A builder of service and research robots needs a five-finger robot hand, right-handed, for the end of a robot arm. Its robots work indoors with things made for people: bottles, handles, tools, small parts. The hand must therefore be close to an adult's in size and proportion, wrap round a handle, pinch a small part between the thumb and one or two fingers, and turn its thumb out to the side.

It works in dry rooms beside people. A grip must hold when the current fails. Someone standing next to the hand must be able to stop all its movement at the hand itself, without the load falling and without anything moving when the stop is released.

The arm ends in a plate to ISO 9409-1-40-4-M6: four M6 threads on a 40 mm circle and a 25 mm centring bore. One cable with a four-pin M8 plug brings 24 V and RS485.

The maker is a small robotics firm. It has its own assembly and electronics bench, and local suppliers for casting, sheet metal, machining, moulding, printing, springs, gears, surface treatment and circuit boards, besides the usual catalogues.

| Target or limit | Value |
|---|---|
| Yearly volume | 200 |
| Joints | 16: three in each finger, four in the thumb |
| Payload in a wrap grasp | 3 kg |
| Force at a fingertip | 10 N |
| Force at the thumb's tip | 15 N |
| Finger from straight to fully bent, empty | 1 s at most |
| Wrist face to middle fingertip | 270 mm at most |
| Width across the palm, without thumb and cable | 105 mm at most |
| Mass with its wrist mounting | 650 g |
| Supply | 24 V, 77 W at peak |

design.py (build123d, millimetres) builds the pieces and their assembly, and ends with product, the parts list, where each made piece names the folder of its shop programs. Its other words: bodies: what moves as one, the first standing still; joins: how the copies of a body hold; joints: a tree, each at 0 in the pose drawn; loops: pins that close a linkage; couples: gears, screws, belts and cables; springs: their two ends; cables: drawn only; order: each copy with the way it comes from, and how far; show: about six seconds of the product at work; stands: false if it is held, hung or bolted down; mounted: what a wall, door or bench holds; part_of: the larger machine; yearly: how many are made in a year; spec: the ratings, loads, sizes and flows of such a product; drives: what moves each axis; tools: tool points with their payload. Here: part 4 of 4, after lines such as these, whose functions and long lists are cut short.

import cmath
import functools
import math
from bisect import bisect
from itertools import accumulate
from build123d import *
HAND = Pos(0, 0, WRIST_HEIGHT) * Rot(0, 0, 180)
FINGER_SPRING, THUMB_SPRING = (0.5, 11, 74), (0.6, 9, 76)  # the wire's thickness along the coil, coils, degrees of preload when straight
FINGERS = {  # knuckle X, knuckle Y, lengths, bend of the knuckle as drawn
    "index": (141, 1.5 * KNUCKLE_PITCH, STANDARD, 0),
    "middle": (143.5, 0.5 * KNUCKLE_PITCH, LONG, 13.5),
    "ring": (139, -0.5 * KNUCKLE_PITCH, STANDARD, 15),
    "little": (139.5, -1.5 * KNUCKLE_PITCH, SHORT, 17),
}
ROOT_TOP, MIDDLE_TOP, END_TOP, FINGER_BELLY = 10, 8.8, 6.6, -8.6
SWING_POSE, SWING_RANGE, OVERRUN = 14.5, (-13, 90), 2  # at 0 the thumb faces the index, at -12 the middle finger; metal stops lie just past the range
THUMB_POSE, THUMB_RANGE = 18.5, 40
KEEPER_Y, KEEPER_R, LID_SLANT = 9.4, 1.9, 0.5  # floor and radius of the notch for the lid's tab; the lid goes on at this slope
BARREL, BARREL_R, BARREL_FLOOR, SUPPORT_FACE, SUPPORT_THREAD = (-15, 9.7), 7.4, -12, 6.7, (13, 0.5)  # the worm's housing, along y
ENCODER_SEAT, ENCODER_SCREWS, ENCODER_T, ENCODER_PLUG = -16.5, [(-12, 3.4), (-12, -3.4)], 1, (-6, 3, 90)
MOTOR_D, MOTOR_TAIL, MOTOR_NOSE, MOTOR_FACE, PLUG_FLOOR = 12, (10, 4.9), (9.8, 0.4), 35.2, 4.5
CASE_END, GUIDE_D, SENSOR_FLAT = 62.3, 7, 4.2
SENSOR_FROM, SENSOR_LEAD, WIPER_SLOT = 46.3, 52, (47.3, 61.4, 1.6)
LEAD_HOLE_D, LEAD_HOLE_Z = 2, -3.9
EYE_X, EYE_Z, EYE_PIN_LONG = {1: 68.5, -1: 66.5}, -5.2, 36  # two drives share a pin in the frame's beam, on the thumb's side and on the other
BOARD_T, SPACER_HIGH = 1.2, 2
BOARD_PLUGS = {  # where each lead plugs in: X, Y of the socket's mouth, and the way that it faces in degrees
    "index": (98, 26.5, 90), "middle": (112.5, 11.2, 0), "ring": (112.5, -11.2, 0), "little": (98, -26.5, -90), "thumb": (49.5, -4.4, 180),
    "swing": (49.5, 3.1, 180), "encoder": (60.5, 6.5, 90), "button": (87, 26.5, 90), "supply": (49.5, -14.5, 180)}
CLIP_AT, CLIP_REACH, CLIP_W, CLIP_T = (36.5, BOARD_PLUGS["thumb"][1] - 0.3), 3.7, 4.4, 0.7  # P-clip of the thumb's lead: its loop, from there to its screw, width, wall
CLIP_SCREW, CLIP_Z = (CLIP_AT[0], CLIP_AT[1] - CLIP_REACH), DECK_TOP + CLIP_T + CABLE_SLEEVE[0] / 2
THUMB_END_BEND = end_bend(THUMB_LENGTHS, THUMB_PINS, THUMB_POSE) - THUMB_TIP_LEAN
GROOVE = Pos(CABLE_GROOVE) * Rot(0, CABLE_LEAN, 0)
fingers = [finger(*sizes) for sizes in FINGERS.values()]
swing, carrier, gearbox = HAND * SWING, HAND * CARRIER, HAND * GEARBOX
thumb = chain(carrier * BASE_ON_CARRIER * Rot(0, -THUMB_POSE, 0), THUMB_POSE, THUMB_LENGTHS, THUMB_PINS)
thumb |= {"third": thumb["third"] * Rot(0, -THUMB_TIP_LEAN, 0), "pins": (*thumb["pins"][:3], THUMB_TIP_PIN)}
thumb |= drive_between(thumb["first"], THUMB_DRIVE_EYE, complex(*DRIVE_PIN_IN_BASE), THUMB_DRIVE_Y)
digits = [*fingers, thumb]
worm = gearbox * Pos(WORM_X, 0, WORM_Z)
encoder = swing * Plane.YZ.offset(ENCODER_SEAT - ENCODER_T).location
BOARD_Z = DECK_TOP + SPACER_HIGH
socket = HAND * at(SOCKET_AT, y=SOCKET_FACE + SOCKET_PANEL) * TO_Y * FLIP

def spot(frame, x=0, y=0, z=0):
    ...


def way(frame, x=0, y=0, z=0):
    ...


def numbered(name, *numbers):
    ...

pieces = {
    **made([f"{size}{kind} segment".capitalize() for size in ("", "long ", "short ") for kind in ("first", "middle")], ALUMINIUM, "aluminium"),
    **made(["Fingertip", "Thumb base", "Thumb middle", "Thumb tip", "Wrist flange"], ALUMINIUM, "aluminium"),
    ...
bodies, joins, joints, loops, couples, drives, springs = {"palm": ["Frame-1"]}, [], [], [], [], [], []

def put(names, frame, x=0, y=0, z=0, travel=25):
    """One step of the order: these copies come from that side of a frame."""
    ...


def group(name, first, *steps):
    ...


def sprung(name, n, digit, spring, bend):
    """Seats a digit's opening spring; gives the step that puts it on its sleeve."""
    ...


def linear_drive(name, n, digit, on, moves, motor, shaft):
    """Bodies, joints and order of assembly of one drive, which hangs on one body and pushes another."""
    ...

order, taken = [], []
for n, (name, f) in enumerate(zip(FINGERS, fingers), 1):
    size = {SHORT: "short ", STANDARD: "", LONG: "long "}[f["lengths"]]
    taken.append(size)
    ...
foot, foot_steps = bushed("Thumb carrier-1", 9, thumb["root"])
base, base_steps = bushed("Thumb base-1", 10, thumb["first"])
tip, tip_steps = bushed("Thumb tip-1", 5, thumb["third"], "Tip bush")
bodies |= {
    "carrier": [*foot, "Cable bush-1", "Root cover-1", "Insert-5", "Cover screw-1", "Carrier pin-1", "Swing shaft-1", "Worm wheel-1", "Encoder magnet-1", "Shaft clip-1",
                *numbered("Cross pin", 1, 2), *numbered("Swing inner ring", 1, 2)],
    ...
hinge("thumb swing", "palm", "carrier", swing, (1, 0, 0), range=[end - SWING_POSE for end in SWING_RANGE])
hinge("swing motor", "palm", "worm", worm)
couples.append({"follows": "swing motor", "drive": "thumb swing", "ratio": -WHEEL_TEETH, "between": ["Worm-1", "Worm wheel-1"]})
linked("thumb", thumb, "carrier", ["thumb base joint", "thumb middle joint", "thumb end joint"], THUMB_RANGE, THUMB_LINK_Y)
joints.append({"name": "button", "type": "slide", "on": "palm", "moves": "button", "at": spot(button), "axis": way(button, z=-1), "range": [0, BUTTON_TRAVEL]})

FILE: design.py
# The thumb's screw gives 760 N (590 N) and 7 mm/s on an arm of 7.5 to 8: 20 N (15.7 N) at the straight tip, 29 N (22 N) in a pinch.
# The swing's worm, 20:1, passes 40% of its motor's torque.
motor = ["Thumb motor-1", "Thumb motor shaft-1"]
drives += [{"joint": "thumb base joint", "by": motor, "rated": 1.9, "peak": 5.4, "speed": 53, "brake": True},
           {"joint": "thumb swing", "by": ["Swing motor-1", "Swing motor shaft-1"], "rated": 0.35, "peak": 1, "speed": 90, "brake": True}]
joins += [[part, host, how] for how, hosts in {
    "press": {"Thumb carrier-1": ["Cross pin-1"], "Thumb base-1": ["Link pin-5"], "Thumb tip-1": ["Tip pin-5"],
              "Thumb middle-1": ["Thumb middle pivot-1", "Thumb tip pivot-1", "Long pin-5"], "Root cover-1": ["Insert-5"], "Back shell-1": numbered("Insert", 1, 2, 3, 4),
              "Collar-1": numbered("Insert", 6, 7), "Swing bracket-1": ["Worm bush-1", *numbered("Bracket dowel", 1, 2)],
              "Worm support-1": ["Worm bush-2"], "Swing shaft-1": numbered("Cross pin", 1, 2), "Worm wheel-1": ["Cross pin-2"]},
    "glue": {"Thumb base-1": ["Thumb cuff-1", "Thumb base pad-1", "Thumb base pivot-1"], "Thumb middle-1": ["Thumb middle pad-1"], "Thumb tip-1": ["Thumb tip pad-1"],
             "Swing shaft-1": ["Encoder magnet-1"], "Back shell-1": ["Upper housing-1", "Light pipe-1"], "Palm housing-1": ["Palm pad-1"],
             "Thumb carrier-1": ["Cable bush-1"], "Swing bracket-1": ["Worm support-1", "Gear hood-1"], "Worm-1": ["Set screw-1"], "Collar-1": ["Collar ring-1"]},
    "snap": {"Swing shaft-1": ["Shaft clip-1"]},
}.items() for host, parts in hosts.items() for part in parts]

far = {"frame": thumb["first"], "y": 1, "travel": 30}
order += [
    *linear_drive("thumb", 5, thumb, "thumb first", "carrier", *motor), sprung("thumb", 5, thumb, THUMB_SPRING, THUMB_END_BEND),
    group("thumb tip", tip[0], *tip_steps, put("Thumb tip pad-1", thumb["third"], z=-1, travel=12), put("@thumb spring", thumb["third"], x=-1, travel=12),
          put("Thumb second link-1", thumb["second link"], x=-0.3, z=-1, travel=10), put("Tip pin-5", **far)),
    group("thumb middle", "Thumb middle-1", put("Thumb middle pad-1", thumb["second"], z=-1, travel=12), put("@thumb tip", thumb["second link"], x=1, travel=50),
          put("Thumb tip pivot-1", **far)),
    group("thumb", base[0], *base_steps, put("Thumb base pad-1", thumb["first"], z=-1), put("@thumb middle", thumb["first"], x=1), put(["Thumb middle pivot-1", "Link pin-5"], **far),
          put("Thumb first link-1", thumb["first"], x=-1, z=0.17, travel=95), put("Long pin-5", **far), put("@thumb drive", thumb["first"], z=1),
          put("Thumb drive pin-1", **far), put("Thumb cuff-1", thumb["first"], x=-1, z=-0.3, travel=40)),
    group("worm support", "Worm support-1", put("Worm bush-2", worm, y=-1, travel=5)),
    group("swing drive", "Swing bracket-1", put("Worm bush-1", worm, y=1), put(numbered("Bracket dowel", 1, 2), gearbox, y=-1, travel=8),
          put(["Swing outer ring-1", "Swing inner ring-1"], swing, x=-1, travel=12), put(["Swing outer ring-2", "Swing inner ring-2"], swing, x=1, travel=8),
          put(["Swing motor-1", "Swing motor shaft-1"], worm, y=-1, travel=30), put(numbered("Motor screw", 1, 2), worm, y=1), put("Worm-1", worm, y=1),
          put("Set screw-1", worm, z=1), put("@worm support", worm, y=1, travel=8)),
    group("carrier", foot[0], *foot_steps),
    group("root cover", "Root cover-1", put("Insert-5", carrier, y=-1, travel=8)),
    group("swing shaft", "Swing shaft-1", put("Encoder magnet-1", swing, x=-1, travel=5)),
    group("back", "Back shell-1", put(numbered("Insert", 1, 2, 3, 4), HAND, z=-1), put("Light pipe-1", HAND, z=1), put("Upper housing-1", HAND, x=-0.2, z=1, travel=40)),
    group("collar", "Collar-1", put(numbered("Insert", 6, 7), HAND, x=-1), put("Collar ring-1", HAND, x=1, travel=10)),
    group("wrist", "Wrist flange-1", put("@collar", HAND, x=1, travel=30), put(numbered("Collar screw", 1, 2), HAND, x=-1)),
    group("palm housing", "Palm housing-1", put("Wrist socket-1", HAND, y=1, travel=20), put("Socket nut-1", HAND, y=-1, travel=12), put("Palm pad-1", HAND, z=-1)),
    {"put": ["Frame-1"]},
    put("@swing drive", gearbox, y=1, travel=45), put(numbered("Bracket screw", 1, 2), gearbox, y=1, travel=30),
    put("Worm wheel-1", gearbox, z=1), put("@carrier", carrier, y=1, z=-1, travel=30), put("@swing shaft", swing, x=-1, travel=40), put("Shaft clip-1", carrier, z=1),
    put(numbered("Cross pin", 1, 2), carrier, y=1), put("Gear hood-1", gearbox, z=1), put("@root cover", carrier, y=1), put("Cover screw-1", carrier, y=-1, travel=14),
    put("Encoder board-1", swing, x=-1, travel=6), put(numbered("Encoder screw", 1, 2), swing, x=-1, travel=6),
    *(step for n, name in enumerate(FINGERS, 1) for step in (put(f"@{name}", HAND, x=1, travel=85), put(numbered("Block screw", 2 * n - 1, 2 * n), HAND, z=1, travel=10))),
    *(put(f"Eye pin-{n}", HAND, y=side, travel=35) for n, side in enumerate(EYE_X, 1)), put(numbered("Set screw", 2, 3), HAND, z=1, travel=12),
    put(numbered("Board spacer", 1, 2, 3, 4), HAND, z=1), put("Main board-1", HAND, z=1), put(numbered("Board screw", 1, 2, 3, 4), HAND, z=1),
    put("@palm housing", HAND, z=-1, travel=60), put(numbered("Palm screw", 1, 2), HAND, z=-1),
    put("@thumb", carrier, x=0.15, z=-1, travel=40), put(["Thumb base pivot-1", "Carrier pin-1"], **far),
    # The bush, already on the thumb's lead, is laid into its groove; the plug goes up through the frame, and the clip takes the far end of the loop
    {"put": ["Cable bush-1"], "path": [[run * v for v in way(carrier * GROOVE, **side)] for run, side in ((3, {"z": 1}), (4, {"y": -1}))]},
    put("Cable clip-1", HAND, z=1), put("Clip screw-1", HAND, z=1),
    put("Thumb lid-1", thumb["first"], x=LID_SLANT, z=1), put(numbered("Lid screw", 1, 2), thumb["first"], z=1), put(["Button body-1", "Button cap-1"], HAND, z=1),
    # The board still lies open: every lead is plugged in from above before the back goes on
    put("@back", HAND, z=1, travel=40), put(numbered("Shell screw", 1, 2, 3, 4), HAND, z=-1, travel=35),
    put("@wrist", HAND, x=-1, travel=30), put(numbered("Flange screw", 1, 2), HAND, z=-1, travel=40)]


def grasp(fingers_to, swing_to, thumb_to, seconds):
    move = {f"{name} knuckle": to - f["bend"] for name, f, to in zip(FINGERS, fingers, fingers_to)}
    return {"move": move | {"thumb swing": swing_to - SWING_POSE, "thumb base joint": thumb_to - THUMB_POSE}, "seconds": seconds}


def cable(d, finish, *runs):
    """A lead along corners, which are rounded; each run is a body, a frame and points in that frame."""
    marks = [(body, Vector(spot(frame, *point))) for body, frame, points in runs for point in points]
    legs = [(b - a).normalized() for (_, a), (_, b) in zip(marks, marks[1:])]
    through, radius = [(*marks[0], legs[0])], 3.3 * d
    for (body, corner), a, b in zip(marks[1:], legs, legs[1:]):
        half = math.acos(a.dot(b)) / 2
        back, middle = radius * math.tan(half), corner + (b - a).normalized() * radius * (1 / math.cos(half) - 1)
        through += [(body, corner - a * back, a), (body, middle, (a + b).normalized()), (body, corner + b * back, b)]
    return {"d": d, "finish": finish, "through": [[body, [*point], [*heading]] for body, point, heading in [*through, (*marks[-1], legs[-1])]]}


def into(plug, run=6, high=1.6, aside=0):
    """The last run of a lead, straight into its socket on the main board."""
    x, y, facing = BOARD_PLUGS[plug]
    return "palm", HAND * Pos(x, y, BOARD_Z + BOARD_T + high) * Rot(0, 0, facing), [(run, aside, 0), (0, aside, 0)]


def motor_lead(name, digit, side):
    """Out of the plug, round the eye, along the case and round its nose to the pads of the position sensor. The thumb's goes the long way round, clear of its link."""
    out = [(MOTOR_TAIL[1], 0, LEAD_HOLE_Z), (-2.5, 0, LEAD_HOLE_Z), (-2.5, 7.6, -4.2), (10, 6.5, -5.5), (46, 5.9, -4.9)]
    wrap = [(50, 2, -5.7), (51.5, -2.5, -5.5), (53, -5.8, -1.8), (55, -5, 5.4), (56, -2.2, 5.6)] if digit is thumb else [(51, 6, -1.5), (55, 5, 5.4), (56, 2.2, 5.6)]
    return cable(1.1, "red plastic", (f"{name} drive", digit["case"], [(x, side * y, z) for x, y, z in out + wrap]))


def drive_lead(name, digit, *runs):
    return cable(1.5, "black plastic", (f"{name} drive", digit["case"], [(SENSOR_LEAD, 0, SENSOR_FLAT + 2.4)]), *runs)


# Electrics. Rails: 24 V from the arm through the wrist socket, a 4 A fuse and a reverse-polarity clamp; 3.3 V, 0.1 A, from a step-down;
# and the motors' 24 V, 3.2 A with all drives at their limit, through a MOSFET.
#   Stop button (latching, normally closed): two wires in that MOSFET's gate circuit, so pressing it, or a broken wire, cuts every drive without the controller.
#     The screws and the worm then hold the grip. The open contact also clears a latch in the same gate circuit, as each power-up does, so letting the button out moves nothing.
#     Only a restart command from the arm sets the latch again; the controller has dropped its targets, and keeps the grip until it gets new ones (ISO 13850, IEC 60204-1).
#   Finger and thumb motors (15.3 ohm): a DRV8870 bridge at 100 kHz and a 100 uH choke each. The controller holds the mean current to 0.33 A, 1.7 W, and to 0.92 A in a squeeze, and all six drives together to 71 W.
#     The bridge's own trip is a backstop above the ripple: 0.45 A, which a one-shot raises to 1.1 A for 0.3 s. Red twin lead to the drive's sensor, then its five-core lead.
#   Five slide potentiometers: 3.3 V and an ADC input each, on the same five-core leads (JST SH, 1 A a pin).
#   Swing motor (17 ohm, run at half duty): the sixth DRV8870, which trips at 0.24 A and 0.59 A, twin lead. Swing encoder MT6701: 3.3 V and I2C, four-core lead.
#   Status LED: on the board, under the light pipe. Bus: RS485 transceiver behind an SM712 TVS array, on two of the four cores from the wrist socket (Micro-Fit, 5 A a pin).
cables = [
    cable(3.2, "black rubber", ("palm", socket, [(0, 0, -7), (0, 0, -20.1)]), into("supply", 17.5, 3.8)),
    *(motor_lead(name, digit, side) for name, digit, side in zip([*FINGERS, "thumb"], digits, (-1, -1, 1, 1, -1))),
    drive_lead("index", fingers[0], ("palm", HAND, [(119, 31.5, 10.6)]), into("index", 7)),
    drive_lead("middle", fingers[1], into("middle", 8)),
    drive_lead("ring", fingers[2], into("ring", 5.4)),
    drive_lead("little", fingers[3], ("palm", HAND, [(117.5, -31.5, 10.6)]), into("little", 7)),
    # The thumb's lead is gripped in the carrier's bush and in the clip. Between them its loop is 93 long, and a full swing takes 75; in the thumb it has 27, and needs 24
    drive_lead("thumb", thumb, ("thumb first", thumb["first"], [(16, 0.8, -13)]), ("carrier", carrier * GROOVE, [(0, 0, -9), (0, 0, 10)]),
               ("palm", HAND, [(42.5, 9.5, -17), (40, -17, -18.5), (30, -19, -16.5), (24.5, -12, -12), (24.5, CLIP_AT[1], CLIP_Z), (41, CLIP_AT[1], CLIP_Z)]), into("thumb", 3.4)),
    cable(1.1, "red plastic", ("palm", worm, [(0, BARREL[0] - 24, 0), (0, BARREL[0] - 29.6, 0)]), ("palm", HAND, [(42, -15.8, -1.5), (44, 2, 1)]), into("swing", 5)),
    cable(1.3, "black plastic", ("palm", encoder, [(*ENCODER_PLUG[:2], -1.6)]), ("palm", HAND, [(23.5, 19, 10), (40, 14, 14)]), into("encoder", 7)),
    *(cable(0.8, colour, ("palm", HAND, [(107.8, 41, 0.4 + side), (102, 41, 2.4 + side), (90 + side, 39.2, 8)]), into("button", 8, aside=-side))
      for colour, side in (("white plastic", 0.5), ("black plastic", -0.5))),
]

product = {
    "name": "Five-finger robot hand", "yearly": 200, "part_of": "robot arm", "stands": False, "mounted": ["Wrist flange-1"],
    "pieces": pieces, "bodies": bodies, "joins": joins, "joints": joints, "loops": loops, "couples": couples, "drives": drives, "springs": springs,
    "order": order, "cables": cables,
    "tools": [{"on": "Palm pad-1", "at": spot(HAND, 115, 0, -45), "payload_kg": 3},  # in a wrap grasp the four fingers share it
              *({"on": bodies[f"{name} middle"][0], "at": spot(f["second"], 13, 0, FINGER_BELLY), "payload_kg": 0.75} for name, f in zip(FINGERS, fingers))],
    "show": [grasp((0, 0, 0, 0), 85, 0, 1.2), grasp((72, 72, 72, 72), 85, 15, 1.2), grasp((0, 0, 0, 0), 60, 0, 1), grasp((34, 15, 15, 10), 3, 17, 1.2),
             grasp((10, 30, 15, 10), -11, 16, 0.8), grasp((0, 13, 15, 17), SWING_POSE, THUMB_POSE, 1)],
    "spec": {"grams": 650, "volts": 24, "watts": 77, "mates": [["Wrist flange-1", "PCD 40"]],
             "loads": [{"on": piece, "newtons": newtons, "at": spot(digit["third"], 20, 0, belly), "way": way(digit["third"], z=1)}
                       for piece, digit, belly, newtons in (("Fingertip-1", fingers[0], -6, 10), ("Thumb tip-1", thumb, 1, 15))]},
}
